**Product**
A building-block camera car on four mecanum wheels, for teaching robotics and machine vision.

**Who needs it**
Training centres and university labs run these cars in fleets of ten to thirty. They build them, lend them to students and pay for every repair. Students want to rebuild the car; the labs want it running again the same day.

**What it must do**
- Drive in any direction and turn on the spot
- Reach 0.7 m/s on level floor and climb a 1 in 10 ramp forwards
- Pass over clutter 15 mm high between its wheels
- Carry the lens at least 100 mm above the floor, with no part of the car in the picture
- Run 1.3 hours on a charge at 14 W average
- Bear 0.2 N m at a blocked wheel without damage

**Limits**
- 250 x 250 mm on the shelf, 150 mm high
- 1 kg ready to run
- Dry, hard indoor floors, 10 to 35 °C
- Battery to IEC 62133-2

**Must fit**
- Studless blocks: 8 mm pitch, 4.8 mm pins and cross axles
- Raspberry Pi 4 Model B: 85 x 56 mm, M2.5 holes on 58 x 49 mm, 2 x 20 header
- 5 MP camera module: 25 x 24 mm, 160 degree lens, 15-way ribbon
- The labs' 8.4 V chargers for 7.4 V lithium packs, which end in a 5.5 x 2.1 mm barrel socket

**Repair**
- A wheel comes off by hand
- Everything else needs one small cross-head screwdriver at most

**Volume and cost**
- 3,000 kits a year
- Works cost up to €60 a kit, without computer, camera and battery

**Maker**
A moulder of plastic construction toys with a small electronics line. Its moulds take up to four side slides. Bench labour is limited to 30 minutes a kit; the customer builds the body.

## Design

**What a wheel has to push**

I size the drive for the full 1 kg, so each wheel carries 9.8 / 4 = 2.5 N. The ramp takes 1 N, and I allow another 1 N for the drag of the rollers. That is 2 / 4 x 0.04 = 0.02 N m at each 80 mm wheel.

A blocked wheel at 0.2 N m pushes with 0.2 / 0.04 = 5 N at its rim. A free roller passes force only along its own axis, which lies at 45 degrees. Its end therefore presses on its support with 5 / sin 45 = 7 N, and the wheel is also pushed along its axle with 5 N.

**Four motors across the car**

Bought metal gearmotors with encoders cost about €10 each, or €40 of the €60. I use small brushed 130-size cans instead, with moulded planetary gears.

Each stage gives 1 + 50/10 = 6:1. One stage gives only 0.0014 x 6 x 0.9 = 0.008 N m, which fails on the ramp. Three give 12,000 / 216 = 56 rpm, or 0.23 m/s. Two give 333 rpm free and 0.0014 x 36 x 0.8 = 0.04 N m rated.

The cans are wound for 12,000 rpm at 7.4 V. With 9,500 rpm the car would reach only 0.64 m/s on the diagonal, where two wheels drive, once the pack is down to 6.3 V. I need 9,500 x 0.7 / 0.64 x 1.15 = 12,000 rpm, with 15 % over because two wheels then bear all the drag. A fifth fewer turns of the same wire give that. The blocked torque stays at 0.007 N m, or 0.007 x 36 x 0.8 = 0.2 N m at the wheel, and the blocked current is 1.4 A. For the same 2.4 W the rated torque falls from 0.0018 to 0.0018 x 9,500 / 12,000 = 0.0014 N m. Level floor asks 0.01 / (36 x 0.8) = 0.00035 N m of each can, a quarter of that, so the four stay well under 4 x 2.4 = 9.6 W and, with 4.8 W for computer and camera, the 14 W average holds.

The motors lie across the car, back to back with 8 mm between them. Turning them lengthwise would add a bevel pair to each drive, to save width that nobody asks for: the car is 213 mm wide. The gear housings have ears with pin holes, so the motors are also part of the side walls.

The wheels are 80 mm because of what hangs under the axles. The motor leads hang up to 20 mm below their height. On 60 mm wheels they would clear the floor by 10 mm, and 15 is needed.

**Gears that a toy moulder can make**

The teeth are module 0.4. At 0.2 N m each output planet stud takes 0.2 / (3 x 0.006) = 11 N. At 1.7 mm from the disc that bends a 2.5 mm stud to 11 x 1.7 / 1.53 = 12 MPa.

Planets are acetal; the ring gear, the pinion and the first carrier are nylon, so all the teeth run on an unlike plastic. The output carrier is acetal too, because its journal turns in the nylon housing. Its planets therefore run acetal on acetal, greased. Their wear, at the slow end of the gearing, is still to be tested; steel studs are the remedy.

The journal's bearing is 17.5 mm long with 0.2 mm of play. At the lobes, 39 mm out, that is 0.2 / 17.5 x 39 = 0.45 mm. With 0.2 mm of end play, 0.95 of the 1.6 mm between wheel and wall is left for the axle's fits.

**A wheel that closes round its rollers**

Nine rollers, each with a tread 36 mm long, just cover the circle: contact passes to the next roller 18 mm from the middle. Each turns on a 2.5 mm steel pin held at both ends.

The wheel splits at its middle plane into two identical halves. A separate inner and outer half would need four moulds for the two hands; this needs two. The seats pinch the pins, so nobody has to hold nine loose rollers while closing the wheel. That serves the 30 minutes of labour.

The wheel sits on a hexagonal coupler, and a barbed acetal cross axle joins this to the gearbox. I expect it to pull off at about 40 N, well above the 5 N of thrust. In torsion the cross sees about 200 x 1.85 / 14 = 26 MPa at a blocked wheel, so it is among the hardest-worked plastic pieces.

**A body from few kinds of beam**

Beams are ABS, which moulds accurately and looks good. Pins are acetal, whose slit ends can spring again and again. Four ribs on each pin, 0.06 mm tight in the hole, take out the play.

Two identical 5 x 11 frames make the floor. Their holes run through the faces and all four edges, which uses the four slides that the maker has. The walls are layers of beams on the 8 mm grid. A broken beam is replaced alone.

**Battery below, boards above**

At 14 W for 1.3 hours I need 18.2 Wh. A 2,000 mAh pack holds only 14.8; 2,600 mAh holds 19.2. I buy the pack complete with its protection board, because of the standard.

Beside the pack on the floor, the computer would fit only turned across the car, with its USB sockets shut in by a side wall. So the pack lies across the floor and the computer goes above it. A moulded tray bridges the pack and plugs into two cross beams, so neither the boards nor the strap press on the cells. The motor board sits on the computer's header and four 9 mm spacers.

**Eyes ahead of the wheels**

Standing on the front cross beam, the camera would have its lens at about 86 mm. A 5 x 7 frame on two right-angled feet lifts it to 117 mm. The lens ends 7 mm ahead of the wheels, so even at 160 degrees the whole car is behind the picture.

**Power, leads and a blocked wheel**

Each bridge is limited to 3.3 / (6.6 x 0.47) = 1.06 A. With all motors at that limit and the computer running, the battery gives 5.7 A through an 8 A plug, socket and fuse.

A blocked motor draws about 7.4 / (5.3 + 2.3) = 0.97 A, through 5.3 ohms of winding and 2.3 ohms of bridge, fuse and lead. The controller switches it off when its encoder stands still for 0.3 s. Behind that, a resettable fuse on each motor trips by 0.75 A. It holds 0.35 A, and a motor at its rating takes 2.4 / 7.4 = 0.32 A. At 35 °C it holds less, but the ramp asks only half the rated torque. Four flat six-core leads, with keyed plugs at both ends, carry power and encoder signals. The slack of the front right one folds under the floor.

**Moulds, and what is bought**

All the plastic pieces we make are injection moulded, in 33 moulds. That is a lot of tooling for 3,000 kits. It pays quickly for 108,000 treads a year and slowly for the one mast frame. Roller pins are headed from wire and nickel plated. The motor board and the encoder boards are FR4, built on the electronics line. Motors, computer, camera, battery, connectors, screws and straps are bought.

**Building and mending**

Gearmotors are filled from behind and closed with two screws. The floor comes first, then the walls from inside outward with the motors in them, the ends and the cross beams. Battery, board stack, mast and wheels follow. The stack lifts off as one piece to free the battery. Motor and encoder are soldered together and are replaced as a unit.

**Check against the brief**

- Size: met, at 223 x 213 x 128 mm of 250 x 250 x 150.
- Mass: met by estimate, 0.78 of 1 kg; to be weighed.
- Any direction, turning on the spot: met by the wheel layout, a diamond of roller axes on the floor.
- Speed: met by calculation straight ahead, about 1.1 m/s with the pack down to 6.3 V (333 x 6.3 / 7.4 = 284 rpm free, less 5 % for drag). Not shown on the diagonal at that voltage, with so little to spare on a guessed drag: 284 rpm less 15 %, because two wheels bear all the drag, is 1.0 m/s at the rim, and 1.0 x 0.71 = 0.71 m/s over the floor. The diagonal is to be tested with a low pack; if it is too slow, the cans need a faster winding.
- Ramp: met by calculation, 0.02 N m needed and 0.04 available.
- Clutter: met as drawn, 20 mm under the leads for 15, but only while they stay tucked up. Clips for them must be added.
- Lens: met, 117 mm high for 100, with a clear view.
- Running time: not shown. A new pack at room temperature gives 19.2 / 14 = 1.37 hours, only 5 % over; to be tested at 10 °C, where cells give less, as they do with age. A shortfall calls for cells of more capacity.
- Floors and temperature range: to be tested.
- Blocked wheel: to be tested. The coupler's hexagon has only 1.75 mm of unbroken wall before the windows for the axle's barbs. The stress there and at the cross axle's sharp inner corners must be worked out before release.
- Battery standard: to be tested, through the supplier's certificate.
- Interfaces: met for blocks (8 mm pitch, 4.8 mm pins), computer (58 x 49 mm holes, 2 x 20 header), camera (25 x 24 mm, 15 ways) and charger (5.5 x 2.1 mm plug).
- Repair: to be tested. Wheels should pull off by hand, but a motor comes out only after the outer layers of its wall. For one screwdriver, all cross recesses must be ordered in one size.
- Labour: to be tested.
- Cost: not costed; this must be done, with the 33 moulds, before tools are ordered. The moulded gearmotors, identical wheel halves and shared beams serve it.

There are other weak spots. The lens is the first thing to hit a wall, and the end bars lie behind the wheels' outline. The front bar must come forward past the lens, below its view. The mast stands on two pins in one line; its two front pins are free, so a knock can tilt it. They need a second cross beam. The wheel lobes clear the floor by about 1 mm, which rules out carpet. There is no switch: pulling the battery plug stops the motors. One must go into the battery lead.

design.py (build123d, millimetres) builds the pieces and their assembly, and ends with product, the parts list, where each made piece names the folder of its shop programs. Its other words: bodies: what moves as one, the first standing still; joins: how the copies of a body hold; joints: a tree, each at 0 in the pose drawn; couples: gears, screws, belts and cables; rolls: how it runs on the floor; cables: drawn only; order: each copy with the way it comes from, and how far; show: about six seconds of the product at work; along: threaded on before the wire is fixed; yearly: how many are made in a year; spec: the ratings, loads, sizes and flows of such a product; drives: what moves each axis; tools: tool points with their payload. Part 1 of 3:

FILE: design.py
"""Building-block camera car on four mecanum wheels: x forward, y left, z up."""
import math
from collections import defaultdict
from functools import cache

from build123d import *


# Car
WHEELBASE, TRACK, WHEEL_D = 136, 176, 80
AXLE_X, AXLE_Z = WHEELBASE / 2, WHEEL_D / 2
PITCH = 8
ROW = [36 + PITCH * k for k in range(12)]  # heights of the rows of holes
LAYER = [64 - PITCH * k for k in range(5)]  # beam layers, from the outermost inward
END_X, MAST_X, FLOOR_X = 100, 92, 28
DRAFT = 0.6
LEAD_IN, LEAD_ANGLE, CHAMFER = 0.5, 30, 0.3
GATE_MARK = 0.5  # the most that a gate leaves standing

# Blocks: the holes, pins and crosses of the common 8 mm studless system
BEAM_W, BEAM_T = 7.4, 7.8
HOLE_D, SINK_D, SINK_H = 4.9, 6.1, 0.8
POCKET = [(-1.35, 2.55), (-0.35, 0.35), (0.35, 0.35), (1.35, 2.55)]
POCKET_H, POCKET_R = 2.9, 0.25
MARK_D, MARK_AT, MARK_H = 2, 2.2, 0.1  # the round mark opposite each pocket
PIN_D, PIN_BORE, PIN_L = 4.8, 3, 7.85
COLLAR_D, COLLAR_H = 5.9, 0.8
COLLAR_FLAT = SINK_D / 2 - GATE_MARK  # a pin's gate stands on this flat, so that its mark clears the counterbore
LIP_D, LIP_W, SLIT_W, SLIT_L = 5.25, 2.4, 1.6, 6
LIP = [(PIN_D / 2, -0.8), (LIP_D / 2, -0.6), (LIP_D / 2, -0.45), (PIN_D / 2 - 0.04, 0)]  # from the tip: a ramp of 30 degrees in and a steeper one out; about 10 N on, 15 N off
RIB_D, RIB_R = 4.96, 0.4  # four friction ribs, 0.06 tight in a hole, so that a pin has no play either way
CROSS_D, CROSS_W, AXLE_SHORT = 4.8, 1.85, 0.4
AXLE_MODULES = 4  # the wheel axle
AXLE_TIP = (AXLE_MODULES * PITCH - AXLE_SHORT) / 2
SOCKET_D, SOCKET_W = 4.9, 1.95  # a slip fit on the cross axle, 0.05 a side
EYE_L, CROWN_D = 8, 4.98  # the red axle's sprung middle, 0.08 tight in a cross hole
GRIP_D, GRIP_R = 4.92, 0.9  # a rib on each arm of the wheel axle, 0.02 tight in a socket, so that the wheel cannot rock
FORK_W, FORK_L, BARB_D, BARB_AT = 2.2, 7, 5.6, 14  # the wheel axle's sprung ends
BARB = [(CROSS_D / 2, BARB_AT), (BARB_D / 2, BARB_AT + 0.4), (BARB_D / 2, BARB_AT + 0.55), (CROSS_D / 2, BARB_AT + 1.25)]
CATCH_AT = BARB_AT - 0.25  # the shoulders stand short of the barbs, so that these click even when the gears' end play is taken up
STOP_D, STOP_H, SOCKET_TURN = 5.4, 0.8, 45  # the wheel axle's collar, each side of its middle
BENT_ANGLE = 53
BAR_HOLES, BAR_WALL = 15, 1.2

# Wheel: z runs outward from its middle plane
ROLLERS, ROLLER_ANGLE, ROLLER_AT = 9, 45, 32.5
TREAD_L, CORE_L, CORE_D, CORE_END_D, CORE_BORE = 36, 38, 6, 8.8, 2.7  # the nylon core has room to swell between its lobes
ROLLER_PIN_D, ROLLER_PIN_L = 2.5, 44
WHEEL_W, FLANGE_R, FLANGE_T = 37, 34.5, 1.6
LOBE_AT, LOBE_R, LOBE_FLARE, LOBE_ROOT = (31.8, 14.6), 4, 29, 4
LOBE_FACE, LOBE_T = 19.4, 4.3  # along the roller, from its middle
NOTCH_FROM, NOTCH_TO, NOTCH_DEEP = 24.5, 49, 4.6  # radius of its apex, angle of its far edge, depth at the rim
DISH_R, DRUM_R, DRUM_WALL, DRUM_TOP, WEB_T = 24.3, 22, 1.7, 15.2, 2
HUB_D, HUB_H, HEX_AF, HEX_PLAY = 11, 8, 7, 0.2
BOSS_AT, BOSS_D, BOSS_H = 14, 5, 8.2
DOWEL_AT, DOWEL_ANGLE, DOWEL_D, DOWEL_L, DOWEL_PLAY = 17, 60, 3.6, 6, 0.15
SEAT_W, SEAT_FLARE = ROLLER_PIN_D - 0.06, 0.4  # the seats pinch the roller pins, and are flared at their mouths
SEAT_LIFT = 5  # a roller comes in from the side, so far above its seat, between its neighbours
SEAM_W, SEAM_H = 0.3, 0.1  # the line round the middle of a tread
SCREW_D, SCREW_L, PILOT_D, CLEAR_D = 2.2, 9.5, 1.7, 2.4
CAP_R, CAP_RIM, CAP_BOSS, CAP_HOLE, SPOKES, DIMPLES = 21.8, 18.8, 7.4, 4.6, 5, 16
CAP_BAY = [(-6.4, 0.6), (-13.3, 8.4), (-15.3, 4.3), (-13.8, 0.2)]
CAP_FORK = [(-3.6, -4.3), (-13.6, -3.9), (-15.2, -5.6), (-14.2, -8)]
CAP_RIBS = [((-2.9, -3), (-14.4, -1.5), 1.8, 13.6), ((-0.8, -5.2), (-13.8, -9.2), 1.5, 13.1)]  # ends, width, height
CAP_SEAM, DIMPLE_ANGLE = [(-13, -3), (-18, -2.6)], 16
CAP_PIP_AT, CAP_PIP_D = 8, 2.2  # the gate's pip on the back, which ends free in the drum
COUPLER_D, COUPLER_L, COUPLER_FLANGE = 7.8, 12, 1.2
SOCKET_L = AXLE_TIP + 0.7  # with room for the gate mark on the axle's tip
WINDOW_AT, WINDOW_W, WINDOW_L = 1.8, 1.8, 2.25

# Gearmotor: z runs outward from the middle of its pin ears, y is up
MODULE, PRESSURE, SHIFT, BACKLASH = 0.4, 20, 0.25, 0.06
SUN, PLANET, RING, PLANETS = 10, 20, 50, 3
ORBIT, STAGE = MODULE * (SUN + PLANET) / 2, 1 + RING / SUN
GEAR_W, STUD_D, CARRIER_D, CARRIER_T, END_PLAY = 3, 2.5, 16, 1.2, 0.2
THRUST_PLAY = 0.1  # under each carrier's studs
RELIEF_D, RELIEF_H = 4.8, 0.5  # in the first carrier, over the pinion's gate mark
WELL_AT, WELL_D = 2.6, 1.3  # sinks a planet's gate mark under its thrust face; both faces have one, so that it goes in either way up
POINT_LOW, POINT_THIN = 0.6, 0.22  # teeth are pointed where they slide into mesh: lower by so many modules, thinner by so many mm
JOURNAL_D, JOURNAL_PLAY = 7.6, 0.2
MEET_Z = TRACK / 2 - HUB_H - COUPLER_L - LAYER[1]  # where the coupler begins
NOSE_Z = MEET_Z - END_PLAY  # the bearing's end face, which takes the wheel's inward thrust
CASE_W, CASE_H, CASE_FRONT, CASE_WALL = 23.8, 26.4, -4, 1.7
EAR_AT = (2 * PITCH, PITCH / 2)
CASE_SCREW, PEG_D, PEG_HOLE, PEG_H = (9.3, 10.6), 2, 2.15, 2
OUTPUT_Z = CASE_FRONT - CASE_WALL - END_PLAY  # front of the output carrier's disc
SECOND_Z = OUTPUT_Z - CARRIER_T - END_PLAY - GEAR_W  # rear of the second planets
CARRIER_Z = SECOND_Z - END_PLAY  # front of the first carrier's disc
FIRST_Z = CARRIER_Z - CARRIER_T - END_PLAY - GEAR_W  # rear of the first planets
CASE_REAR, PLATE_T = FIRST_Z - END_PLAY, 1.6
CAN_Z = CASE_REAR - PLATE_T
CAN_D, CAN_FLATS, CAN_L, CAN_BOSS, SHAFT_D, TAG_AT = 20.1, 15.1, 25, 6.1, 2, 6.6  # the 130 can
SHAFT_FLAT = 0.25
SHELL_REAR, SHELL_WALL, SHELL_FLANGE, SHELL_ROOM = -51.8, 1.3, 2, 8.9
TOWER_Y = 3 * PITCH  # the upright pin hole, from the car's middle
ENCODER_SIZE, ENCODER_T, ENCODER_Z = (17.2, 14.6), 1, CAN_Z - CAN_L - 1.6
MAGNET_D, MAGNET_T, MAGNET_Z = 5, 2, ENCODER_Z - 1.6
CORES, CORE_PITCH, LEAD_D, LEAD_BEND = 6, 1.27, 1.2, 4
INLET_SIZE, INLET_PITCH, INLET_PINS, INLET_MOUTH = (9.2, 5.4, 3.6), 1.25, -3.9, -8.4  # the six-way socket on the encoder board, which faces down
LEAD_PLUG_NOSE, LEAD_PLUG_GRIP, SHELL_WINDOW = (7.9, 3.6, 2.4), (8.8, 4, 3.2), (9.6, 4)

# Battery: two 18650 cells side by side
CELL_D, CELL_L, PACK_L, SLEEVE_T, PACK_PLAY = 18.4, 65, 69, 0.3, 0.2
PACK_Y = BEAM_T / 2 - LAYER[1] + PACK_PLAY + PACK_L / 2  # the right wall stops its end
PACK_Z = ROW[0] + BEAM_T / 2 + CELL_D / 2 + SLEEVE_T
TAPE_T = 1.5  # double-sided foam tape

# Tray between battery and computer: the origin is under its plate
TRAY_Z, TRAY_T = PACK_Z + CELL_D / 2 + SLEEVE_T + PACK_PLAY, 1.2
TRAY_FEET, TRAY_FOOT_W = (FLOOR_X, 3 * PITCH), 7.1
TRAY_FOOT_H = TRAY_Z - ROW[2] - BEAM_T / 2
TRAY_BOSS_D, TRAY_BOSS_H, TRAY_POCKET_D = 5.4, 1.8, 5.1

# Computer and motor board: Raspberry Pi outline and HAT holes, 58 x 49 for M2.5; the origin is under their front edge
STACK_X, STACK_Z = 39.5, TRAY_Z + TRAY_T + TRAY_BOSS_H
PI_L, BOARD_W, PI_T, HAT_L, HAT_T, BOARD_R, SPACER_L = 85, 56, 1.4, 65, 1.6, 3, 9
BOARD_HOLES, BOARD_HOLE_D = [(-3.5 - x, y) for x in (0, 58) for y in (-24.5, 24.5)], 2.7
HAT_Z = STACK_Z + PI_T + SPACER_L
HEADER_AT, HEADER_PITCH, HEADER_WAYS = (-32.5, -24.5), 2.54, 20
POE_AT, POE_ROOM = (-61.5, -18.4), 6  # the computer's four tall network-power pins, and the square that the motor board keeps bare over them
RIBBON_AT, RIBBON_W, RIBBON_T, RIBBON_SLOT = (-45, 16.5), 16, 0.3, (2.4, 18)
PORTS = [(-14, 28, 90), (-30, 28, 90), (0, 8, 0), (0, -8, 0)]  # mouth and heading of ports A to D
PORT_W, PORT_L, PORT_H, PORT_PINS, PORT_PIN_PITCH = 13.4, 7.6, 6.6, -6, 1.7
PLUG_W, PLUG_L, PLUG_H = 13.6, 7, 7.6
JACK_AT, JACK_W, JACK_H, JACK_L, JACK_AXIS = (-54.2, 28), 9, 11, 14.4, 6.5  # 5.5 x 2.1 barrel socket
JACK_TAGS = [(-13.6, 0), (-7.6, 0), (-10.6, 4.7)]  # centre pin, sleeve, switch
STRAP_W, STRAP_T, STRAP_Y = 20, 1.6, -6
STRAP_GATHER, STRAP_FRONT_W = 30, 15  # from this x on it is gathered to that width, and goes down beside the lead of port D
STRAP_HEM = [(-47, 79.4), (-30, 77.4), (0, 76.8), (24, 77.8), (40, 81.8)]
SENSE_OHMS = 0.47  # under each bridge
CURRENT_LIMIT = 3.3 / (6.6 * SENSE_OHMS)

# Camera: z runs forward from the back of its board, y is up, the origin is on the lens axis
CAMERA_X, LENS_Z = MAST_X + BEAM_W / 2 + TAPE_T, 117
CAMERA_W, CAMERA_H, CAMERA_T, CAMERA_TOP = 25, 24, 1, 9.5
LENS_D, LENS_TIP = 14, 18

LOW = (Align.CENTER, Align.CENTER, Align.MIN)
HIGH = (Align.CENTER, Align.CENTER, Align.MAX)


def polar(radius, angle):
    return radius * math.cos(math.radians(angle)), radius * math.sin(math.radians(angle))


def lean(height):
    """What a drafted wall gives way over that height."""
    return height * math.tan(math.radians(DRAFT))


# ---------------------------------------------------------------- blocks
def cross(across, arm):
    with BuildSketch() as section:
        Rectangle(across + 1, arm)
        Rectangle(arm, across + 1)
        Circle(across / 2, mode=Mode.INTERSECT)
    return section.sketch


def cross_hole():
    """The room of a cross hole along z, narrowest in the middle, where its two cores meet."""
    with BuildPart() as hole:
        extrude(cross(SOCKET_D, SOCKET_W), BEAM_T / 2 + 0.5, taper=-DRAFT)
        mirror(about=Plane.XY)
    return hole.part


def hole_core(start, widens):
    """A bore from that height up to its counterbore."""
    seat, sink = BEAM_T / 2 - SINK_H, SINK_H + 0.5
    with BuildPart() as core:
        with BuildSketch(Plane.XZ):
            Polygon((0, start), (HOLE_D / 2, start), (HOLE_D / 2 + widens, seat), (SINK_D / 2, seat), (SINK_D / 2 + lean(sink), seat + sink), (0, seat + sink), align=None)
        revolve()
    return core.part


@cache
def pin_hole():
    """The room of a pin hole along z, with its two counterbores."""
    with BuildPart() as hole:
        add(hole_core(0, lean(BEAM_T / 2 - SINK_H)))
        mirror(about=Plane.XY)
    return hole.part


def between(a, b, share=0.5):
    """A place on the line from a to b, with its x along that line."""
    a, b = Vector(a), Vector(b)
    return Location(a + (b - a) * share, math.degrees(math.atan2(b.Y - a.Y, b.X - a.X)))


def arms(corners, width):
    with BuildSketch() as outline:
        for a, b in zip(corners, corners[1:]):
            with Locations(between(a, b)):
                SlotCenterToCenter(math.dist(a, b), width)
    return outline.sketch


def liftarm(corners, holes, sides):
    """A beam through its corners. Between each two holes a pocket lies to the left (1), to the right (-1) or not at all."""
    with BuildSketch() as pocket:
        Polygon(*POCKET, align=None)
        fillet(pocket.vertices(), POCKET_R)
    webs = [between(a, b) if side > 0 else between(b, a) for a, b, side in zip(holes, holes[1:], sides) if side]
    with BuildPart() as beam:
        extrude(arms(corners, BEAM_W), BEAM_T / 2, taper=DRAFT)
        with BuildSketch(Plane.XY.offset(BEAM_T / 2)):
            with Locations(*webs):
                add(pocket.sketch)
        extrude(amount=-POCKET_H, taper=2, mode=Mode.SUBTRACT)
        with Locations(*webs), Locations((0, -MARK_AT, BEAM_T / 2)):
            Cylinder(MARK_D / 2, MARK_H, align=HIGH, mode=Mode.SUBTRACT)
        mirror(about=Plane.XY)
        with Locations(*holes):
            add(pin_hole(), mode=Mode.SUBTRACT)
    return beam.part


def straight_beam(count):
    holes = [(PITCH * k, 0) for k in range(count)]
    sides = [(-1) ** (min(k, count - 2 - k) if count > 9 else k) for k in range(count - 1)]  # long beams mirror about their middle
    return liftarm([holes[0], holes[-1]], holes, sides)


def make_beam_2():
    return straight_beam(2)


def make_beam_3():
    return straight_beam(3)


def make_beam_6():
    return straight_beam(6)


def make_beam_7():
    return straight_beam(7)


def make_beam_11():
    return straight_beam(11)


def make_beam_15():
    return straight_beam(15)


def make_l_beam():
    holes = [(0, -2 * PITCH), (0, -PITCH), *[(PITCH * k, 0) for k in range(5)]]
    return liftarm([holes[0], (0, 0), holes[-1]], holes, [1, -1, 1, -1, 1, -1])


def make_bent_beam():
    holes = [*[(PITCH * k, 0) for k in range(-3, 1)], polar(PITCH, BENT_ANGLE), polar(2 * PITCH, BENT_ANGLE)]
    return liftarm([holes[0], (0, 0), holes[-1]], holes, [1, -1, 1, -1, 1])


def make_upright():
    """The double-bent beam at each corner: its foot goes on the motor's outer ear, its tip has a cross hole."""
    knee, tip = (2 * PITCH, 2 * PITCH), (2 * PITCH, 4 * PITCH)
    holes = [(0, -PITCH), (0, 0), (PITCH, PITCH), knee, (2 * PITCH, 3 * PITCH)]
    with BuildPart() as upright:
        add(liftarm([holes[0], (0, 0), knee, tip], holes, [-1, 0, 0, -1]))
        with Locations(tip):
            add(cross_hole(), mode=Mode.SUBTRACT)
        with BuildPart(mode=Mode.SUBTRACT):
            with BuildSketch(Plane.XY.offset(BEAM_T / 2)):
                with Locations((tip[0], tip[1] - 3.8)), GridLocations(3.1, 0, 2, 1):
                    RectangleRounded(2.1, 1.2, 0.4)
                with Locations(between(holes[1], holes[2]), between(holes[2], knee)):
                    RectangleRounded(3.2, 5.2, 0.5)
            extrude(amount=-POCKET_H, taper=2)
            mirror(about=Plane.XY)
    return upright.part


def rim_cells(long, wide):
    """The holes round an open frame: those through its face, and those through its edges with their outward angle."""
    face, edge = [], []
    for i in range(long):
        for j in range(wide):
            at = (PITCH * (i - (long - 1) / 2), PITCH * (j - (wide - 1) / 2))
            if i in (0, long - 1) or j in (0, wide - 1):
                if (i + j) % 2 == 0:
                    face.append(at)
                else:
                    edge.append((at, (180 if i == 0 else 0) if j % 2 else (270 if j == 0 else 90)))
    return face, edge


def edge_hole(at, angle):
    """The bore and the outer counterbore of a hole through a frame's edge. The bore is straight, so that it holds a pin alike from either side."""
    with BuildPart() as hole:
        with Locations(Plane(origin=at, z_dir=polar(1, angle))):
            add(hole_core(-BEAM_T / 2, 0))
    return hole.part


def open_frame(long, wide):
    face, edge = rim_cells(long, wide)
    size = PITCH * (long - 1), PITCH * (wide - 1)
    with BuildPart() as frame:
        with BuildSketch():
            RectangleRounded(size[0] + BEAM_T, size[1] + BEAM_T, BEAM_T / 2)
        extrude(amount=BEAM_T / 2, taper=DRAFT)
        with BuildSketch() as window:
            Rectangle(size[0] - BEAM_T, size[1] - BEAM_T)
            with Locations(*[Location(at, angle) * Pos(-BEAM_T / 2, 0) for at, angle in edge]):
                Rectangle(2 * SINK_H, SINK_D - 0.4)  # room for a pin's lip
        extrude(amount=BEAM_T / 2, taper=-DRAFT, mode=Mode.SUBTRACT)
        with BuildSketch(Plane.XY.offset(BEAM_T / 2)):
            with Locations(*[Location(at, angle) * Pos(0.4, 0) for at, angle in edge]):
                RectangleRounded(5, 7.6, 0.6)
        extrude(amount=-0.5, mode=Mode.SUBTRACT)
        mirror(about=Plane.XY)
        with Locations(*face):
            add(pin_hole(), mode=Mode.SUBTRACT)
        add([edge_hole(at, angle) for at, angle in edge], mode=Mode.SUBTRACT)
    return frame.part


def make_mast_frame():
    return open_frame(7, 5)


def make_floor_frame():
    return open_frame(11, 5)


def barb(outline, wide):
    """Two teeth on +x and -x: a strip of that width from a ring of that outline."""
    with BuildPart() as teeth:
        with BuildSketch(Plane.XZ):
            Polygon((0, outline[0][1]), *outline, (0, outline[-1][1]), align=None)
        revolve()
        Box(PITCH, wide, 4 * PITCH, mode=Mode.INTERSECT)
    return teeth.part


@cache
def pin_end(start=0, modules=1):
    """One end of a friction pin, from the middle of its collar along z, with ribs, slit and lips; the bore is left to the caller."""
    tip = PIN_L + (modules - 1) * PITCH
    with BuildPart() as end:
        with BuildSketch(Plane.XZ):
            Polygon((0, start), (COLLAR_D / 2, start), (COLLAR_D / 2, COLLAR_H), (PIN_D / 2, COLLAR_H), (PIN_D / 2, tip - 0.35), (PIN_D / 2 - 0.2, tip), (0, tip), align=None)
        revolve()
        with Locations((0, 0, COLLAR_H)), PolarLocations(RIB_D / 2 - RIB_R, 4, 45):
            Cylinder(RIB_R, tip - COLLAR_H - 1, align=LOW, rotation=(0, 0, 180))
        with Locations((0, 0, tip)):
            add(barb(LIP, LIP_W))
            Box(SLIT_W, PITCH, SLIT_L, align=HIGH, mode=Mode.SUBTRACT)
    return end.part


def pin_bore(modules):
    """The room of the two core pins that meet in the middle of a friction pin."""
    reach = modules * PITCH / 2 + 0.5
    with BuildPart() as bore:
        Cone(PIN_BORE / 2 - lean(reach), PIN_BORE / 2, reach, align=LOW)
        mirror(about=Plane.XY)
    return bore.part


def gate_flat():
    """What the flat takes off a friction pin's collar."""
    with BuildPart() as room:
        with Locations((COLLAR_FLAT, 0)):
            Box(COLLAR_D, COLLAR_D, 2 * COLLAR_H, align=(Align.MIN, Align.CENTER, Align.CENTER))
    return room.part


def make_short_pin():
    with BuildPart() as pin:
        add(pin_end())
        mirror(about=Plane.XY)
        add(gate_flat(), mode=Mode.SUBTRACT)
        add(pin_bore(2), mode=Mode.SUBTRACT)
    return pin.part


def make_long_pin():
    """One module below the collar and two above it; a window lets the ribs spring in the middle beam."""
    with BuildPart() as pin:
        add(pin_end(modules=2))
        add(pin_end(), rotation=(180, 0, 0))
        add(gate_flat(), mode=Mode.SUBTRACT)
        with Locations((0, 0, PITCH / 2)):
            Box(SLIT_W, PITCH, SLIT_L - 1, mode=Mode.SUBTRACT)
            add(pin_bore(3), mode=Mode.SUBTRACT)
    return pin.part


def axle(modules):
    """A cross axle whose arms taper at both ends."""
    with BuildPart() as rod:
        extrude(cross(CROSS_D, CROSS_W), (modules * PITCH - AXLE_SHORT) / 2 - LEAD_IN)
        extrude(rod.faces().sort_by(Axis.Z)[-1], LEAD_IN, taper=LEAD_ANGLE)
        mirror(about=Plane.XY)
    return rod.part


def make_axle_2():
    """An eye through its middle leaves two crowned leaves, which grip the end bar with about 5 N; another axle pushes it out."""
    with BuildPart() as rod:
        add(axle(2))
        add(barb([(CROSS_D / 2, -2), (CROWN_D / 2, -0.5), (CROWN_D / 2, 0.5), (CROSS_D / 2, 2)], CROSS_W))
        Box(FORK_W, PITCH, EYE_L, mode=Mode.SUBTRACT)
    return rod.part


def make_axle_4():
    """Its collar is the depth stop in both sockets, and its ribbed middle holds the wheel upright.
    Each end is forked, and its barbs catch behind the socket's shoulder: about 30 N on, 40 N off."""
    with BuildPart() as rod:
        Cylinder(STOP_D / 2, 2 * STOP_H)
        chamfer(rod.edges().filter_by(GeomType.CIRCLE), 0.2)
        add(axle(AXLE_MODULES))
        with BuildPart() as ribs:
            with PolarLocations(GRIP_D / 2 - GRIP_R, 4):
                Cylinder(GRIP_R, 2 * (AXLE_TIP - FORK_L - LEAD_IN), rotation=(0, 0, 180))
            chamfer(ribs.edges().filter_by(GeomType.CIRCLE), CHAMFER)
        for plane in (Plane.XY, Plane.XY.rotated((180, 0, 0))):
            with Locations(plane):
                add(barb(BARB, CROSS_W))
                with Locations((0, 0, AXLE_TIP)):
                    Box(FORK_W, PITCH, FORK_L, align=HIGH, mode=Mode.SUBTRACT)
    return rod.part


def axle_socket(depth):
    """The room of one half of the wheel axle, from its middle along z: the collar's seat, a flared mouth and the cross."""
    seat = STOP_H + 0.05
    with BuildPart() as room:
        with Locations((0, 0, seat)):
            Cylinder(STOP_D / 2 + 0.15, seat + 1, align=HIGH)
        with BuildSketch(Plane.XY.offset(seat + LEAD_IN)) as section:
            add(cross(SOCKET_D, SOCKET_W), rotation=SOCKET_TURN)
        extrude(amount=depth - seat - LEAD_IN)
        extrude(section.sketch, -LEAD_IN, taper=-LEAD_ANGLE)
    return room.part


def jaw_hole(way):
    """The cross hole through one jaw of the cross block: it widens outward and has a flared mouth."""
    root = Plane(origin=(PITCH, 0, 0), x_dir=(1, 0, 0), z_dir=(0, way, 0))
    with BuildPart() as hole:
        extrude(root * cross(SOCKET_D - 2 * lean(PITCH / 2), SOCKET_W - 2 * lean(PITCH / 2)), PITCH + 1, taper=-DRAFT)
        with Locations(root.offset(PITCH / 2 + BEAM_W / 2 - CHAMFER)):
            Cone(SOCKET_D / 2 - 0.3, SOCKET_D / 2 + 0.5, 0.8, align=LOW)
    return hole.part


def make_cross_block():
    """Two pin holes, and two thin jaws with cross holes right through, which take the end bar between them."""
    jaw = PITCH / 2 + BEAM_W / 2 - (PITCH / 2 + 0.05)
    with BuildPart() as block:
        with BuildSketch():
            SlotCenterToCenter(PITCH, BEAM_W, rotation=90)
            with GridLocations(0, PITCH + 0.1 + jaw, 1, 2):
                Rectangle(2 * PITCH, jaw, align=(Align.MIN, Align.CENTER))
        extrude(amount=BEAM_T / 2, taper=DRAFT)
        mirror(about=Plane.XY)
        with BuildSketch(Plane.XZ):
            SlotCenterToCenter(2 * PITCH, BEAM_T)
        extrude(amount=PITCH, both=True, mode=Mode.INTERSECT)
        with GridLocations(0, PITCH, 1, 2):
            add(pin_hole(), mode=Mode.SUBTRACT)
        add([jaw_hole(1), jaw_hole(-1)], mode=Mode.SUBTRACT)
    return block.part


def make_end_bar():
    """The smooth bumper bar, cored from below."""
    span = PITCH * (BAR_HOLES - 1)
    with BuildPart() as bar:
        with BuildSketch(Plane.XY.offset(-BEAM_T / 2)):
            SlotCenterToCenter(span, BEAM_W)
        extrude(amount=BEAM_T, taper=DRAFT)
        with BuildSketch(Plane.XY.offset(-BEAM_T / 2)):
            with GridLocations((span - PITCH) / 6, 0, 6, 1):
                RectangleRounded((span - PITCH) / 6 - BAR_WALL, BEAM_W - 2 * BAR_WALL, 0.6)
        extrude(amount=BEAM_T - BAR_WALL - 0.2, taper=DRAFT, mode=Mode.SUBTRACT)
        with GridLocations(span, 0, 2, 1):
            add(cross_hole(), mode=Mode.SUBTRACT)
        with Locations((-PITCH / 2, 0, BEAM_T / 2), (PITCH / 2, 0, BEAM_T / 2)):
            Box(0.5, PITCH, 0.4, mode=Mode.SUBTRACT)  # seams
    return bar.part


FOOT_HOLES = [(2 * PITCH, 0), (0, 0), (0, 2 * PITCH)]
FOOT_BORES = [((PITCH, 0), 270), ((0, PITCH), 180)]
FOOT_PINS = [Plane(origin=Vector(at) + Vector(way) * PITCH / 2, x_dir=(way[1], way[0], 0), z_dir=way)
             for ats, way in ((FOOT_HOLES[:2], (0, -1, 0)), (FOOT_HOLES[1:], (-1, 0, 0))) for at in ats]


def make_mast_foot():
    """A right-angled connector with two pins down and two forward."""
    with BuildPart() as foot:
        extrude(arms(FOOT_HOLES, BEAM_T), BEAM_T / 2, taper=DRAFT)
        for at, angle in FOOT_BORES:
            with BuildPart(mode=Mode.SUBTRACT):
                with BuildSketch(Plane.XY.offset(0.9)):
                    with Locations(Location(at, angle)):
                        Rectangle(BEAM_T - 2, 12)
                    with Locations(*FOOT_HOLES):
                        Circle(BEAM_T / 2, mode=Mode.SUBTRACT)
                extrude(amount=BEAM_T / 2)
                with Locations(Plane(origin=at, z_dir=polar(1, angle))):
                    Cylinder(HOLE_D / 2 + 0.9, BEAM_T, mode=Mode.SUBTRACT)
        mirror(about=Plane.XY)
        with Locations(*FOOT_PINS):
            add(pin_end(-1.4))
            with Locations((0, 0, 0.2)):
                Cylinder(PIN_BORE / 2, PITCH, align=LOW, mode=Mode.SUBTRACT)
        with Locations(*FOOT_HOLES):
            add(pin_hole(), mode=Mode.SUBTRACT)
        add([edge_hole(at, angle) for at, angle in FOOT_BORES], mode=Mode.SUBTRACT)
    return foot.part


# ---------------------------------------------------------------- wheel
FACE_Z = WHEEL_W / 2
ROLLER_WAY = Vector(0, *polar(1, ROLLER_ANGLE))
ROLLER_PLANE = Plane(origin=(ROLLER_AT, 0, 0), x_dir=(1, 0, 0), z_dir=ROLLER_WAY)
LOBE_BACK = ROLLER_PLANE.offset(LOBE_FACE + LOBE_T)


def facet():
    """The slope that leads from the valley behind a lobe back up to the flange's face."""
    ridge = ((LOBE_FACE + LOBE_T) - FACE_Z * ROLLER_WAY.Z) / ROLLER_WAY.Y
    valley = ridge + NOTCH_DEEP * ROLLER_WAY.Z / ROLLER_WAY.Y
    apex = Vector(math.sqrt(NOTCH_FROM**2 - ridge**2), ridge, FACE_Z)
    low = Vector(math.sqrt(FLANGE_R**2 - valley**2), valley, FACE_Z - NOTCH_DEEP)
    return Plane(origin=apex, z_dir=(low - apex).cross(Vector(*polar(FLANGE_R, NOTCH_TO), FACE_Z) - apex))


def wedge(planes, top):
    """What lies above both planes and under top, at the first lobe."""
    with BuildPart() as block:
        with Locations((ROLLER_AT - 4, 19, top)):
            Box(26, 30, 16, align=HIGH)
        for plane in planes:
            split(bisect_by=plane, keep=Keep.TOP)
    return block.part


def flange_outline():
    heading = math.degrees(math.atan2(LOBE_AT[1], LOBE_AT[0]))
    with BuildSketch() as lobe:
        touch = Vector(polar(LOBE_R, 90 - LOBE_FLARE))
        foot = touch - Vector(polar(PITCH, -LOBE_FLARE))
        with BuildLine():
            Polyline(touch, foot, (foot.X, -foot.Y), (touch.X, -touch.Y))
            ThreePointArc((touch.X, -touch.Y), (LOBE_R, 0), touch)
        make_face()
    with BuildSketch() as outline:
        with Locations(Rot(0, 0, heading)):
            Circle(FLANGE_R)
        with PolarLocations(math.hypot(*LOBE_AT), ROLLERS, heading):
            add(lobe.sketch)
        fillet([v for v in outline.vertices() if abs(math.hypot(v.X, v.Y) - FLANGE_R) < 0.01], LOBE_ROOT)
    return outline.sketch


@cache
def under_flange():
    """The room under the flange, round the drum, in which the rollers lie, with the open seats of their pins."""
    under, drum = FACE_Z - FLANGE_T, DRUM_R + DRUM_WALL
    seat, end = ROLLER_PIN_D / 2 + 0.05, ROLLER_PIN_L / 2 + 0.1
    with BuildPart() as pin_seat:
        corners = [ROLLER_PLANE.from_local_coords(p) for p in ((0, -seat, LOBE_FACE - 2), (0, -seat, end), (0, seat, end))]
        grip = LOBE_FACE * ROLLER_WAY.Z - 0.3  # the walls pinch above this height
        with BuildSketch(Plane.YZ.offset(ROLLER_AT)):
            Polygon(*[(p.Y, p.Z) for p in corners], (corners[-1].Y + SEAT_FLARE, grip - 2), (corners[-1].Y + SEAT_FLARE + 0.1, 6), (corners[0].Y - 0.2, 6), align=None)
        extrude(amount=2 * seat, both=True)
        wall = [(SEAT_W / 2 + SEAT_FLARE + 0.2, 0), (SEAT_W / 2 + SEAT_FLARE, grip - 1.5), (SEAT_W / 2, grip), (SEAT_W / 2, FACE_Z)]
        with BuildSketch(Plane.XZ):
            Polygon(*[(ROLLER_AT + x, z) for x, z in wall], *[(ROLLER_AT - x, z) for x, z in wall[::-1]], align=None)
        extrude(amount=WHEEL_D / 2, both=True, mode=Mode.INTERSECT)
    with BuildPart() as room:
        with BuildSketch(Plane.XZ):
            Polygon((drum - 0.3, 0), (WHEEL_D / 2 + 5, 0), (WHEEL_D / 2 + 5, under), (drum + 2, under), (drum, under - 3), align=None)
        revolve()
        with PolarLocations(0, ROLLERS):
            add(wedge([ROLLER_PLANE.offset(LOBE_FACE), facet().offset(-FLANGE_T)], FACE_Z), mode=Mode.SUBTRACT)
            add(pin_seat.part)
    return room.part


@cache
def make_wheel_half_a():
    """Half a wheel body. Two of them, back to back, hold the roller pins in their lobes; the dowel of each clocks the other before the pins arrive."""
    with BuildPart() as half:
        extrude(flange_outline(), FACE_Z)
        draft([f for f in half.faces() if abs(f.center().Z - FACE_Z / 2) < 1], Plane.XY, DRAFT)
        with PolarLocations(0, ROLLERS):
            add(wedge([LOBE_BACK, facet()], FACE_Z + 1), mode=Mode.SUBTRACT)
        upper = [e for e in half.edges() if min(v.Z for v in e.vertices()) > 1]
        fillet([e for e in upper if math.hypot((e @ 0.5).X, (e @ 0.5).Y) > FLANGE_R - 0.5], 0.9)
        with BuildSketch(Plane.XZ):
            Polygon((0, HUB_H), (HUB_D / 2, HUB_H), (HUB_D / 2 + 0.2, WEB_T), (DRUM_R - 0.3, WEB_T), (DRUM_R, DRUM_TOP), (DISH_R, FACE_Z), (DISH_R, FACE_Z + 1), (0, FACE_Z + 1), align=None)
        revolve(mode=Mode.SUBTRACT)
        add(under_flange(), mode=Mode.SUBTRACT)
        with Locations((0, 0, WEB_T)), PolarLocations(BOSS_AT, 3, 30):
            Cone(BOSS_D / 2 + 0.1, BOSS_D / 2, BOSS_H - WEB_T, align=LOW)
        with PolarLocations(BOSS_AT, 3, 30):
            Cone(PILOT_D / 2 - lean(BOSS_H / 2), PILOT_D / 2 + lean(BOSS_H / 2), BOSS_H, align=LOW, mode=Mode.SUBTRACT)
        with PolarLocations(BOSS_AT, 3, -30):
            Cylinder(CLEAR_D / 2, WEB_T, align=LOW, mode=Mode.SUBTRACT)
        with BuildSketch():
            RegularPolygon((HEX_AF + HEX_PLAY) / 2, 6, major_radius=False)
        extrude(amount=HUB_H, taper=-DRAFT, mode=Mode.SUBTRACT)
        with Locations(polar(DOWEL_AT, DOWEL_ANGLE)):
            Cone(DOWEL_D / 2 - lean(DOWEL_L), DOWEL_D / 2, DOWEL_L, align=HIGH)
        chamfer(half.edges().group_by(Axis.Z)[0], LEAD_IN)
        with Locations(polar(DOWEL_AT, -DOWEL_ANGLE)):
            Cylinder((DOWEL_D + DOWEL_PLAY) / 2, WEB_T, align=LOW, mode=Mode.SUBTRACT)
            Cone((DOWEL_D + DOWEL_PLAY) / 2 + CHAMFER, (DOWEL_D + DOWEL_PLAY) / 2, CHAMFER, align=LOW, mode=Mode.SUBTRACT)
    return half.part


def make_wheel_half_b():
    with BuildPart() as half:
        add(mirror(make_wheel_half_a(), Plane.XZ, mode=Mode.PRIVATE))
    return half.part


def tread_radius(turn):
    """Across the roller and along it, where it touches the floor after the wheel has turned so far: the wheel's outline is a true circle."""
    t, (c, s) = math.radians(turn), polar(1, ROLLER_ANGLE)
    along = ROLLER_AT * c * c / s * math.tan(t) + WHEEL_D / 2 * s * math.sin(t)
    return math.hypot(c * math.tan(t), 1) * (WHEEL_D / 2 * math.cos(t) - ROLLER_AT), along


def core_bore():
    with BuildPart() as bore:
        with BuildSketch(Plane.XZ):
            Polygon((0, 0), (CORE_BORE / 2, 0), (CORE_BORE / 2, CORE_L / 2 - CHAMFER), (CORE_BORE / 2 + 2 * CHAMFER, CORE_L / 2 + CHAMFER), (0, CORE_L / 2 + CHAMFER), align=None)
        revolve()
        mirror(about=Plane.XY)
    return bore.part


def make_roller_core():
    with BuildPart() as core:
        Cylinder(CORE_D / 2, CORE_L)
        for plane in (Plane.XY, Plane.YX):
            with Locations(plane.offset(TREAD_L / 2)):
                Cylinder(CORE_END_D / 2, (CORE_L - TREAD_L) / 2, align=LOW)
        fillet([e for e in core.edges().filter_by(GeomType.CIRCLE) if abs(e.center().Z) > CORE_L / 2 - 0.1], 0.7)
        add(core_bore(), mode=Mode.SUBTRACT)
    return core.part


def make_roller_tread():
    end, top = tread_radius(180 / ROLLERS)[0], TREAD_L / 2
    with BuildPart() as tread:
        with BuildSketch(Plane.XZ) as section:
            with BuildLine():
                ThreePointArc((end, -top), tread_radius(0), (end, top))
                Polyline((end, top), (CORE_D / 2, top), (CORE_D / 2, -top), (end, -top))
            make_face()
            fillet(section.vertices().group_by(Axis.X)[-1], 0.5)
            with Locations(tread_radius(0)):
                Rectangle(2 * SEAM_H, SEAM_W, mode=Mode.SUBTRACT)
        revolve()
    return tread.part


def make_roller_pin():
    with BuildPart() as pin:
        Cylinder(ROLLER_PIN_D / 2, ROLLER_PIN_L)
        chamfer(pin.edges().filter_by(GeomType.CIRCLE), 0.3)
    return pin.part


CAP_FLOOR = HUB_H + 1.6


def hollow(corners, radius, floor, flare):
    with BuildPart() as room:
        with BuildSketch(Plane.XY.offset(floor)) as outline:
            Polygon(*corners, align=None)
            fillet(outline.vertices(), radius)
        extrude(amount=DRUM_TOP - floor, taper=-flare)
    return room.part


@cache
def make_wheel_centre_b():
    """The dished black centre with five swept, forked spokes; the bays between them have floors."""
    top, dish = DRUM_TOP, [(CAP_BOSS / 2 + 0.8, 12.9), (13, 12.2), (CAP_RIM - 0.5, 14.4)]
    with BuildPart() as centre:
        with BuildSketch(Plane.XZ):
            with BuildLine():
                Polyline(dish[2], (CAP_RIM, top), (CAP_R - 0.3, top), (CAP_R, top - 0.3), (CAP_R, top - 3), (CAP_R - 1.4, top - 3), (CAP_R - 1.5, top - 1.6),
                         (CAP_RIM + 0.6, top - 1.6), (CAP_RIM - 1.4, CAP_FLOOR), (HUB_D / 2, CAP_FLOOR), (HUB_D / 2 - 0.5, HUB_H), (CLEAR_D / 2, HUB_H), (CLEAR_D / 2, CAP_FLOOR),
                         (CAP_HOLE / 2 - 0.1, CAP_FLOOR), (CAP_HOLE / 2, top - 0.4), (CAP_HOLE / 2 + 0.7, top - 0.4), (CAP_BOSS / 2, top - 1.2), dish[0])
                ThreePointArc(*dish)
            make_face()
        revolve()
        with PolarLocations(0, SPOKES):
            add(hollow(CAP_BAY, 0.6, CAP_FLOOR + 1.2, 12), mode=Mode.SUBTRACT)
            add(hollow(CAP_FORK, 0.25, CAP_FLOOR + 1.7, 20), mode=Mode.SUBTRACT)
        for a, b, width, height in CAP_RIBS:
            with BuildSketch(Plane.XY.offset(CAP_FLOOR + 0.5)):
                with PolarLocations(0, SPOKES), Locations(between(a, b)):
                    SlotCenterToCenter(math.dist(a, b), width)
            extrude(amount=height - CAP_FLOOR - 0.5, taper=4)
        with PolarLocations(0, SPOKES):
            with Locations(Plane(origin=(*CAP_SEAM[0], dish[1][1] + 0.2), z_dir=Vector(*CAP_SEAM[1], dish[2][1]) - Vector(*CAP_SEAM[0], dish[1][1] + 0.2))):
                Cylinder(0.35, math.dist(*CAP_SEAM) + 0.8, align=LOW, mode=Mode.SUBTRACT)
        with Locations((0, 0, top + 0.5)), PolarLocations((CAP_R + CAP_RIM) / 2, DIMPLES, DIMPLE_ANGLE):
            Sphere(0.9, mode=Mode.SUBTRACT)
        with Locations((CAP_PIP_AT, 0, HUB_H)):
            Cone(CAP_PIP_D / 2 - 0.1, CAP_PIP_D / 2, CAP_FLOOR - HUB_H, align=LOW)
    return centre.part


def make_wheel_centre_a():
    with BuildPart() as centre:
        add(mirror(make_wheel_centre_b(), Plane.XZ, mode=Mode.PRIVATE))
    return centre.part


COUPLER_END = -HUB_H - COUPLER_L


def coupler_bores():
    """The cross socket, which reaches into the hexagon, and the pilot hole of the centre screw."""
    with BuildPart() as socket:
        with Locations((0, 0, COUPLER_END)):
            add(axle_socket(SOCKET_L))
    with BuildPart() as pilot:
        with Locations((0, 0, -2)):
            Cone(PILOT_D / 2 - lean(HUB_H / 2), PILOT_D / 2 + lean(HUB_H / 2 + 3), HUB_H + 3, align=LOW)
    return socket.part, pilot.part


def make_coupler():
    with BuildPart() as coupler:
        with BuildSketch():
            RegularPolygon(HEX_AF / 2, 6, major_radius=False)
        extrude(amount=HUB_H - 0.3)
        extrude(coupler.faces().sort_by(Axis.Z)[0], HUB_H)
        chamfer(coupler.edges().group_by(Axis.Z)[-1], 0.5)
        with BuildSketch(Plane.XZ):  # a flange behind the wheel's hub, and a thrust collar at the motor
            Polygon((0, -HUB_H), (HUB_D / 2, -HUB_H), (HUB_D / 2, -HUB_H - COUPLER_FLANGE), (COUPLER_D / 2, -HUB_H - 2 * COUPLER_FLANGE),
                    (COUPLER_D / 2, COUPLER_END + 2 * COUPLER_FLANGE), (HUB_D / 2, COUPLER_END + COUPLER_FLANGE), (HUB_D / 2, COUPLER_END), (0, COUPLER_END), align=None)
        revolve()
        with BuildSketch(Plane.XZ):  # a window at each of the four arms, so that the axle's barbs catch whichever way it goes in
            with Locations((0, COUPLER_END + CATCH_AT)), GridLocations(2 * WINDOW_AT, 0, 2, 1):
                Rectangle(WINDOW_W, WINDOW_L, align=(Align.CENTER, Align.MIN))
        extrude(amount=HUB_D / 2 + 0.5, both=True, taper=-DRAFT, mode=Mode.SUBTRACT)
        add(coupler_bores(), mode=Mode.SUBTRACT)
    return coupler.part


# ---------------------------------------------------------------- gearmotor
def toothed(teeth, shift, outer, inner, thicker):
    """An involute outline with a tooth on +x. Tip and root stand so many modules off the shifted pitch circle."""
    pitch, angle = MODULE * teeth / 2, math.radians(PRESSURE)
    base, tip, root = pitch * math.cos(angle), pitch + MODULE * (shift + outer), pitch + MODULE * (shift - inner)

    def flank(radius, way):
        roll = math.acos(min(base / radius, 1))
        half = (math.pi / 2 + 2 * shift * math.tan(angle)) / teeth + thicker / pitch / 2 + math.tan(angle) - angle - math.tan(roll) + roll
        return radius, way * math.degrees(half)

    low = max(base, root)
    with BuildSketch() as outline:
        with BuildLine():
            for k in range(teeth):
                def at(radius, way, tooth=k):
                    return polar(radius, flank(radius, way)[1] + 360 * tooth / teeth)
                for way in (-1, 1):
                    ThreePointArc(at(low, way), at((low + tip) / 2, way), at(tip, way))
                    if root < low:
                        Line(at(root, way), at(low, way))
                Line(at(tip, -1), at(tip, 1))
                Line(at(root, 1), at(root, -1, k + 1))
        make_face()
    return outline.sketch


SUN_FORM, PLANET_FORM, RING_FORM = (SUN, SHIFT, 0.8, 1.15, -BACKLASH / 2), (PLANET, -SHIFT, 0.95, 1.1, -BACKLASH / 2), (RING, -SHIFT, 1.2, 0.75, BACKLASH)


def cog(form, width, inside=False):
    """Teeth from z = 0 to that width, pointed at the top. Of a ring it gives the room, which flares there."""
    teeth, shift, outer, inner, thicker = form
    end = (outer, inner - POINT_LOW, thicker + POINT_THIN) if inside else (outer - POINT_LOW, inner, thicker - POINT_THIN)
    full, point = toothed(*form), toothed(teeth, shift, *end)
    with BuildPart() as gear:
        extrude(full, width - CHAMFER, dir=(0, 0, 1))
        loft([Pos(0, 0, width - CHAMFER) * full, Pos(0, 0, width) * point], ruled=True)
    return gear.part


def make_pinion():
    with BuildPart() as pinion:
        add(cog(SUN_FORM, GEAR_W))
        with BuildSketch():
            Circle(SHAFT_D / 2 - 0.03)  # pressed on the shaft, and keyed by its flat
            with Locations((SHAFT_FLAT - SHAFT_D / 2, 0)):
                Rectangle(SHAFT_D, SHAFT_D, align=(Align.MAX, Align.CENTER), mode=Mode.SUBTRACT)
        extrude(amount=GEAR_W, mode=Mode.SUBTRACT)
        Cone(SHAFT_D / 2 + 0.15, SHAFT_D / 2 - CHAMFER, 2 * CHAMFER, align=LOW, mode=Mode.SUBTRACT)
    return pinion.part


def make_planet():
    bore = STUD_D / 2 + 0.1
    with BuildPart() as planet:
        with Locations((0, 0, GEAR_W / 2)):
            add(cog(PLANET_FORM, GEAR_W / 2))
        with Locations((0, 0, GEAR_W)):
            Cylinder(bore, GEAR_W, align=HIGH, mode=Mode.SUBTRACT)
            Cone(bore, bore + CHAMFER, CHAMFER, align=HIGH, mode=Mode.SUBTRACT)
            with Locations((WELL_AT, 0)):
                Cone(WELL_D / 2 - 0.1, WELL_D / 2, GATE_MARK, align=HIGH, mode=Mode.SUBTRACT)
        mirror(about=Plane.XY.offset(GEAR_W / 2))
    return planet.part


def carrier_disc():
    """A disc under z = 0 with the three planet studs behind it."""
    with BuildPart() as disc:
        Cylinder(CARRIER_D / 2, CARRIER_T, align=HIGH)
        with Locations((0, 0, -CARRIER_T)), PolarLocations(ORBIT, PLANETS):
            Cylinder(STUD_D / 2, GEAR_W + 2 * END_PLAY - THRUST_PLAY, align=HIGH)
        chamfer(disc.edges().group_by(Axis.Z)[0], 0.3)
    return disc.part


def make_first_carrier():
    with BuildPart() as carrier:
        add(carrier_disc())
        add(cog(SUN_FORM, GEAR_W + END_PLAY))
        with Locations((0, 0, -CARRIER_T)):
            Cone(RELIEF_D / 2, RELIEF_D / 2 - CHAMFER, RELIEF_H, align=LOW, mode=Mode.SUBTRACT)
    return carrier.part


SHOULDER_Z = MEET_Z - CATCH_AT - OUTPUT_Z


def make_output_carrier():
    """The second carrier, with the journal and the cross socket that takes the wheel's axle."""
    length = MEET_Z - END_PLAY / 2 - OUTPUT_Z
    with BuildPart() as carrier:
        add(carrier_disc())
        Cone(JOURNAL_D / 2 + lean(length), JOURNAL_D / 2, length, align=LOW)
        chamfer(carrier.edges().group_by(Axis.Z)[-1], 0.3)
        with Locations(Pos(0, 0, MEET_Z - OUTPUT_Z) * Rot(180, 0, 0)):
            add(axle_socket(CATCH_AT), mode=Mode.SUBTRACT)
        with Locations((0, 0, SHOULDER_Z)):
            Cone(BARB_D / 2 + 0.25, BARB_D / 2 + 0.15, SHOULDER_Z + CARRIER_T, align=HIGH, mode=Mode.SUBTRACT)  # room for the axle's barbs
    return carrier.part


SCREW_CORNERS = [(way * CASE_SCREW[0], way * CASE_SCREW[1]) for way in (1, -1)]
PEG_CORNERS = [(x, -y) for x, y in SCREW_CORNERS]


def make_gear_housing():
    """The ring gear of both stages, the output's plain bearing in a nose that reaches to the wheel, and two ears with pin holes."""
    bore, bearing = (JOURNAL_D + JOURNAL_PLAY) / 2, NOSE_Z - CASE_FRONT + CASE_WALL
    with BuildPart() as housing:
        with BuildSketch(Plane.XY.offset(CASE_FRONT)):
            RectangleRounded(CASE_W, CASE_H, 2.6)
        extrude(amount=CASE_REAR - CASE_FRONT, taper=DRAFT)
        with BuildSketch(Plane.XY.offset(CASE_FRONT)):
            RectangleRounded(2 * EAR_AT[0] + BEAM_W, 2 * EAR_AT[1] + BEAM_W, BEAM_W / 2)
        extrude(amount=BEAM_T / 2 - CASE_FRONT, taper=DRAFT)
        with BuildSketch(Plane.XY.offset(BEAM_T / 2)):
            with GridLocations(17.6, 0, 2, 1):
                RectangleRounded(5.4, 11.6, 1)
        extrude(amount=-BEAM_T + 1.6, taper=DRAFT, mode=Mode.SUBTRACT)
        Cone(bore + CASE_WALL + lean(NOSE_Z), bore + CASE_WALL, NOSE_Z, align=LOW)
        with GridLocations(2 * EAR_AT[0], 2 * EAR_AT[1], 2, 2):
            add(pin_hole(), mode=Mode.SUBTRACT)
        ring_end = SECOND_Z + GEAR_W + 0.15
        with Locations(Pos(0, 0, ring_end) * Rot(180, 0, 180 / RING)):
            add(cog(RING_FORM, ring_end - CASE_REAR, inside=True), mode=Mode.SUBTRACT)
        with Locations((0, 0, CASE_FRONT - CASE_WALL)):
            Cone(CARRIER_D / 2 + 0.7, CARRIER_D / 2 + 0.5, 3, align=HIGH, mode=Mode.SUBTRACT)
            Cone(bore + lean(bearing), bore, bearing, align=LOW, mode=Mode.SUBTRACT)
            Cone(bore + lean(bearing) + CHAMFER, bore - CHAMFER, lean(bearing) + 2 * CHAMFER, align=LOW, mode=Mode.SUBTRACT)
        with Locations((0, 0, CASE_REAR)):
            with Locations(*SCREW_CORNERS):
                Cylinder(PILOT_D / 2, 7.5, align=LOW, mode=Mode.SUBTRACT)
                Cone(PILOT_D / 2 + CHAMFER, PILOT_D / 2, CHAMFER, align=LOW, mode=Mode.SUBTRACT)
            with Locations(*PEG_CORNERS):
                Cylinder(PEG_HOLE / 2, 7.5, align=LOW, mode=Mode.SUBTRACT)
                Cone(PEG_HOLE / 2 + CHAMFER, PEG_HOLE / 2, CHAMFER, align=LOW, mode=Mode.SUBTRACT)
    return housing.part


def flange_sketch():
    with BuildSketch() as flange:
        RectangleRounded(CASE_W - 0.2, CASE_H - 0.2, 2.5)
        with Locations(*SCREW_CORNERS):
            Circle(CLEAR_D / 2, mode=Mode.SUBTRACT)
    return flange.sketch


def make_motor_plate():
    """Closes the gear case and centres the can by its boss."""
    with BuildPart() as plate:
        extrude(flange_sketch(), PLATE_T)
        Cylinder(CAN_BOSS / 2 + 0.05, PLATE_T, align=LOW, mode=Mode.SUBTRACT)
        Cone(CAN_BOSS / 2 + 0.05 + CHAMFER, CAN_BOSS / 2 + 0.05, CHAMFER, align=LOW, mode=Mode.SUBTRACT)
        with Locations((0, 0, PLATE_T / 2)), Locations(*PEG_CORNERS):
            Cylinder(PEG_D / 2, PLATE_T + 2 * PEG_H)
        chamfer(plate.edges().group_by(Axis.Z)[0] + plate.edges().group_by(Axis.Z)[-1], 0.3)
    return plate.part


def flatted(diameter, flats):
    with BuildSketch() as section:
        Circle(diameter / 2)
        Rectangle(diameter + 1, flats, mode=Mode.INTERSECT)
    return section.sketch


SHELL_D = CAN_D + 0.8  # inside, at the open end
SHELL_HALF = SHELL_ROOM + SHELL_WALL + 0.2

@cache
def shell_room():
    """The inside of the motor shell, flared at its mouth: four ramped ribs hold the can by its flats, two shoulders stop its end cap."""
    deep, stop = CAN_Z - SHELL_REAR - SHELL_WALL, CAN_Z - CAN_L - 0.3
    with BuildPart() as room:
        with BuildSketch(Plane.XY.offset(CAN_Z)):
            add(flatted(SHELL_D, 2 * (SHELL_ROOM + lean(deep / 2))))
        extrude(amount=-deep, taper=DRAFT)
        with BuildSketch(Plane.XY.offset(CAN_Z)):
            add(flatted(SHELL_D + 2 * CHAMFER, 2 * (SHELL_ROOM + lean(deep / 2) + CHAMFER)))
        extrude(amount=-1, taper=LEAD_ANGLE)
        with BuildPart(mode=Mode.SUBTRACT) as ribs:
            with BuildSketch(Plane.XY.offset(SHELL_REAR)):
                with GridLocations(11.4, 2 * (CAN_FLATS / 2 + 1.45), 2, 2):
                    Rectangle(1.4, 3)
            extrude(amount=CAN_Z - CAN_L + 10 - SHELL_REAR, taper=DRAFT)
            chamfer(ribs.edges().filter_by(Axis.X).group_by(Axis.Z)[-1].filter_by(lambda e: abs(e.center().Y) < SHELL_ROOM), 1)
        with BuildSketch(Plane.XY.offset(SHELL_REAR)):
            with GridLocations(ENCODER_SIZE[0] + 3.4, 0, 2, 1):
                Rectangle(3, 1.4)
        extrude(amount=stop - SHELL_REAR, taper=DRAFT, mode=Mode.SUBTRACT)
    return room.part


TOWER_Z, TOWER_UP = TOWER_Y - LAYER[1], ROW[2] - AXLE_Z
LEAD_Z = ENCODER_Z - ENCODER_T - INLET_SIZE[2] / 2


def make_motor_shell():
    """The cup over the can and the encoder, with an upright pin hole on top and a window for the lead's plug below."""
    with BuildPart() as shell:
        with BuildSketch(Plane.XZ):
            with Locations((0, (CAN_Z + SHELL_REAR) / 2)):
                Rectangle(SHELL_D + 2 * SHELL_WALL, CAN_Z - SHELL_REAR)
        extrude(amount=SHELL_HALF, taper=DRAFT)
        with BuildSketch(Plane.XZ):
            with Locations((0, CAN_Z - SHELL_FLANGE / 2)):
                Rectangle(CASE_W + 1, SHELL_FLANGE)
        flange = extrude(amount=CASE_H / 2, taper=DRAFT, mode=Mode.PRIVATE)
        with Locations((0, 0, CAN_Z)):
            Cylinder(SHELL_D / 2 + SHELL_WALL - 0.05, -SHELL_REAR, align=HIGH, mode=Mode.INTERSECT)
        add(flange)
        mirror(about=Plane.XZ)
        with BuildSketch(Plane.XY.offset(CAN_Z)):
            RectangleRounded(CASE_W - 0.2, CASE_H - 0.2, 2.5)
        extrude(amount=SHELL_REAR, mode=Mode.INTERSECT)
        tower = Plane(origin=(0, TOWER_UP, TOWER_Z), z_dir=(0, 1, 0))
        with Locations(tower.offset(BEAM_T / 2)):
            Cone(BEAM_T / 2 + 0.4, BEAM_T / 2 + 0.2, BEAM_T - SINK_H, align=HIGH)
        with Locations(tower):
            add(pin_hole(), mode=Mode.SUBTRACT)
        add(shell_room(), mode=Mode.SUBTRACT)
        with Locations((0, 0, CAN_Z)):
            with Locations(*SCREW_CORNERS):
                Cylinder(CLEAR_D / 2, SHELL_FLANGE, align=HIGH, mode=Mode.SUBTRACT)
            with Locations(*PEG_CORNERS):
                Cylinder(PEG_HOLE / 2, SHELL_FLANGE, align=HIGH, mode=Mode.SUBTRACT)
        with Locations((0, -SHELL_ROOM - 1, LEAD_Z)):
            Box(SHELL_WINDOW[0], 4, SHELL_WINDOW[1], mode=Mode.SUBTRACT)
    return shell.part


def inlet_pins():
    return [(INLET_PITCH * (k - (CORES - 1) / 2), INLET_PINS) for k in range(CORES)]


def make_motor_socket():
    """The keyed side-entry socket, in the coordinates of the encoder board's face."""
    with BuildPart() as socket:
        with Locations((0, INLET_MOUTH, INLET_SIZE[2] / 2)):
            Box(*INLET_SIZE, align=(Align.CENTER, Align.MIN, Align.CENTER))
            Box(*LEAD_PLUG_NOSE, align=(Align.CENTER, Align.MIN, Align.CENTER), mode=Mode.SUBTRACT)
            with Locations((0, 0, LEAD_PLUG_NOSE[2] / 2)):
                Box(3, LEAD_PLUG_NOSE[1], 2, align=(Align.CENTER, Align.MIN, Align.CENTER), mode=Mode.SUBTRACT)  # keyway
        with Locations(*inlet_pins()):
            Box(0.35, 0.35, ENCODER_T + 0.6, align=HIGH)
    return socket.part


def make_lead_plug():
    """The lead's end at the motor: its nose points along y from the socket's mouth, and its grip stands out of the shell."""
    wide, long, high = LEAD_PLUG_NOSE
    with BuildPart() as plug:
        Box(wide + 0.04, long - 0.1, high + 0.04, align=(Align.CENTER, Align.MIN, Align.CENTER))
        chamfer(plug.edges().group_by(Axis.Y)[-1], CHAMFER)
        with Locations((0, 0, high / 2)):
            Box(2.8, long - 1, 0.4, align=(Align.CENTER, Align.MIN, Align.MIN))  # key
        Box(*LEAD_PLUG_GRIP, align=(Align.CENTER, Align.MAX, Align.CENTER))
    return plug.part


def make_motor_can():
    with BuildPart() as can:
        extrude(flatted(CAN_D, CAN_FLATS), -CAN_L)
        fillet(can.faces().sort_by(Axis.Z)[-1].edges(), 0.9)
        chamfer(can.faces().sort_by(Axis.Z)[0].edges(), CHAMFER)
        Cylinder(CAN_BOSS / 2, PLATE_T - 0.1, align=LOW)  # front bush
        chamfer(can.edges().group_by(Axis.Z)[-1], CHAMFER)
        with Locations((0, 0, -CAN_L)):
            Cylinder(CAN_BOSS / 2, CAN_Z - CAN_L - ENCODER_Z, align=HIGH)  # rear bush
            with GridLocations(2 * TAG_AT, 0, 2, 1):
                Box(0.4, 2, 3, align=HIGH)  # tags
        Cylinder(SHAFT_D / 2 + 0.02, 3 * CAN_L, mode=Mode.SUBTRACT)
    return can.part


def make_motor_shaft():
    with BuildPart() as shaft:
        with Locations((0, 0, FIRST_Z + GEAR_W - CAN_Z)):
            Cylinder(SHAFT_D / 2, FIRST_Z + GEAR_W - MAGNET_Z + MAGNET_T, align=HIGH)
        chamfer(shaft.edges().filter_by(GeomType.CIRCLE), 0.2)
        with Locations((SHAFT_FLAT - SHAFT_D / 2, 0, FIRST_Z - CAN_Z)):
            Box(SHAFT_D, SHAFT_D, GEAR_W, align=(Align.MAX, Align.CENTER, Align.MIN), mode=Mode.SUBTRACT)
    return shaft.part


def make_magnet():
    """A flat anvil sets it flush with the end of the shaft."""
    with BuildPart() as magnet:
        Cylinder(MAGNET_D / 2, MAGNET_T, align=HIGH)
        Cylinder(SHAFT_D / 2 + 0.02, MAGNET_T, align=HIGH, mode=Mode.SUBTRACT)
        chamfer(magnet.edges().filter_by(GeomType.CIRCLE), 0.2)
    return magnet.part


ENCODER_CORNER, TAG_SLOT, INLET_DRILL = 2.6, (2.3, 0.7), 0.6


def make_encoder_board():
    with BuildPart() as board:
        with BuildSketch() as outline:
            Rectangle(*ENCODER_SIZE)
            chamfer(outline.vertices(), ENCODER_CORNER)
            Circle(SHAFT_D / 2 + 0.5, mode=Mode.SUBTRACT)
            with GridLocations(2 * TAG_AT, 0, 2, 1):
                SlotOverall(*TAG_SLOT, rotation=90, mode=Mode.SUBTRACT)
            with Locations(*inlet_pins()):
                Circle(INLET_DRILL / 2, mode=Mode.SUBTRACT)
        extrude(amount=ENCODER_T)
    return board.part


# ---------------------------------------------------------------- motor board and its sockets
def board_outline(length):
    with BuildSketch() as outline:
        RectangleRounded(length, BOARD_W, BOARD_R, align=(Align.MAX, Align.CENTER))
        with Locations(*BOARD_HOLES):
            Circle(BOARD_HOLE_D / 2, mode=Mode.SUBTRACT)
    return outline.sketch


def header_grid():
    return GridLocations(HEADER_PITCH, HEADER_PITCH, HEADER_WAYS, 2)


PORT_PLACES = [Location((x, y), heading) for x, y, heading in PORTS]
JACK_PLACE = Location(JACK_AT, 90)
HEADER_DRILL, PORT_DRILL, JACK_SLOT = 1, 0.8, (3, 1)


def make_motor_board():
    with BuildPart() as board:
        with BuildSketch():
            add(board_outline(HAT_L))
            with Locations(RIBBON_AT):
                SlotOverall(RIBBON_SLOT[1], RIBBON_SLOT[0], rotation=90, mode=Mode.SUBTRACT)
            with Locations(HEADER_AT), header_grid():
                Circle(HEADER_DRILL / 2, mode=Mode.SUBTRACT)
            with Locations(*PORT_PLACES), Locations((PORT_PINS, 0)), GridLocations(0, PORT_PIN_PITCH, 1, CORES):
                Circle(PORT_DRILL / 2, mode=Mode.SUBTRACT)
            with Locations(JACK_PLACE), Locations(*[Location(at, 0 if at[1] else 90) for at in JACK_TAGS]):
                SlotOverall(*JACK_SLOT, mode=Mode.SUBTRACT)
        extrude(amount=HAT_T)
    return board.part


PLUG_NOSE = (4.6, 10.8, 4)
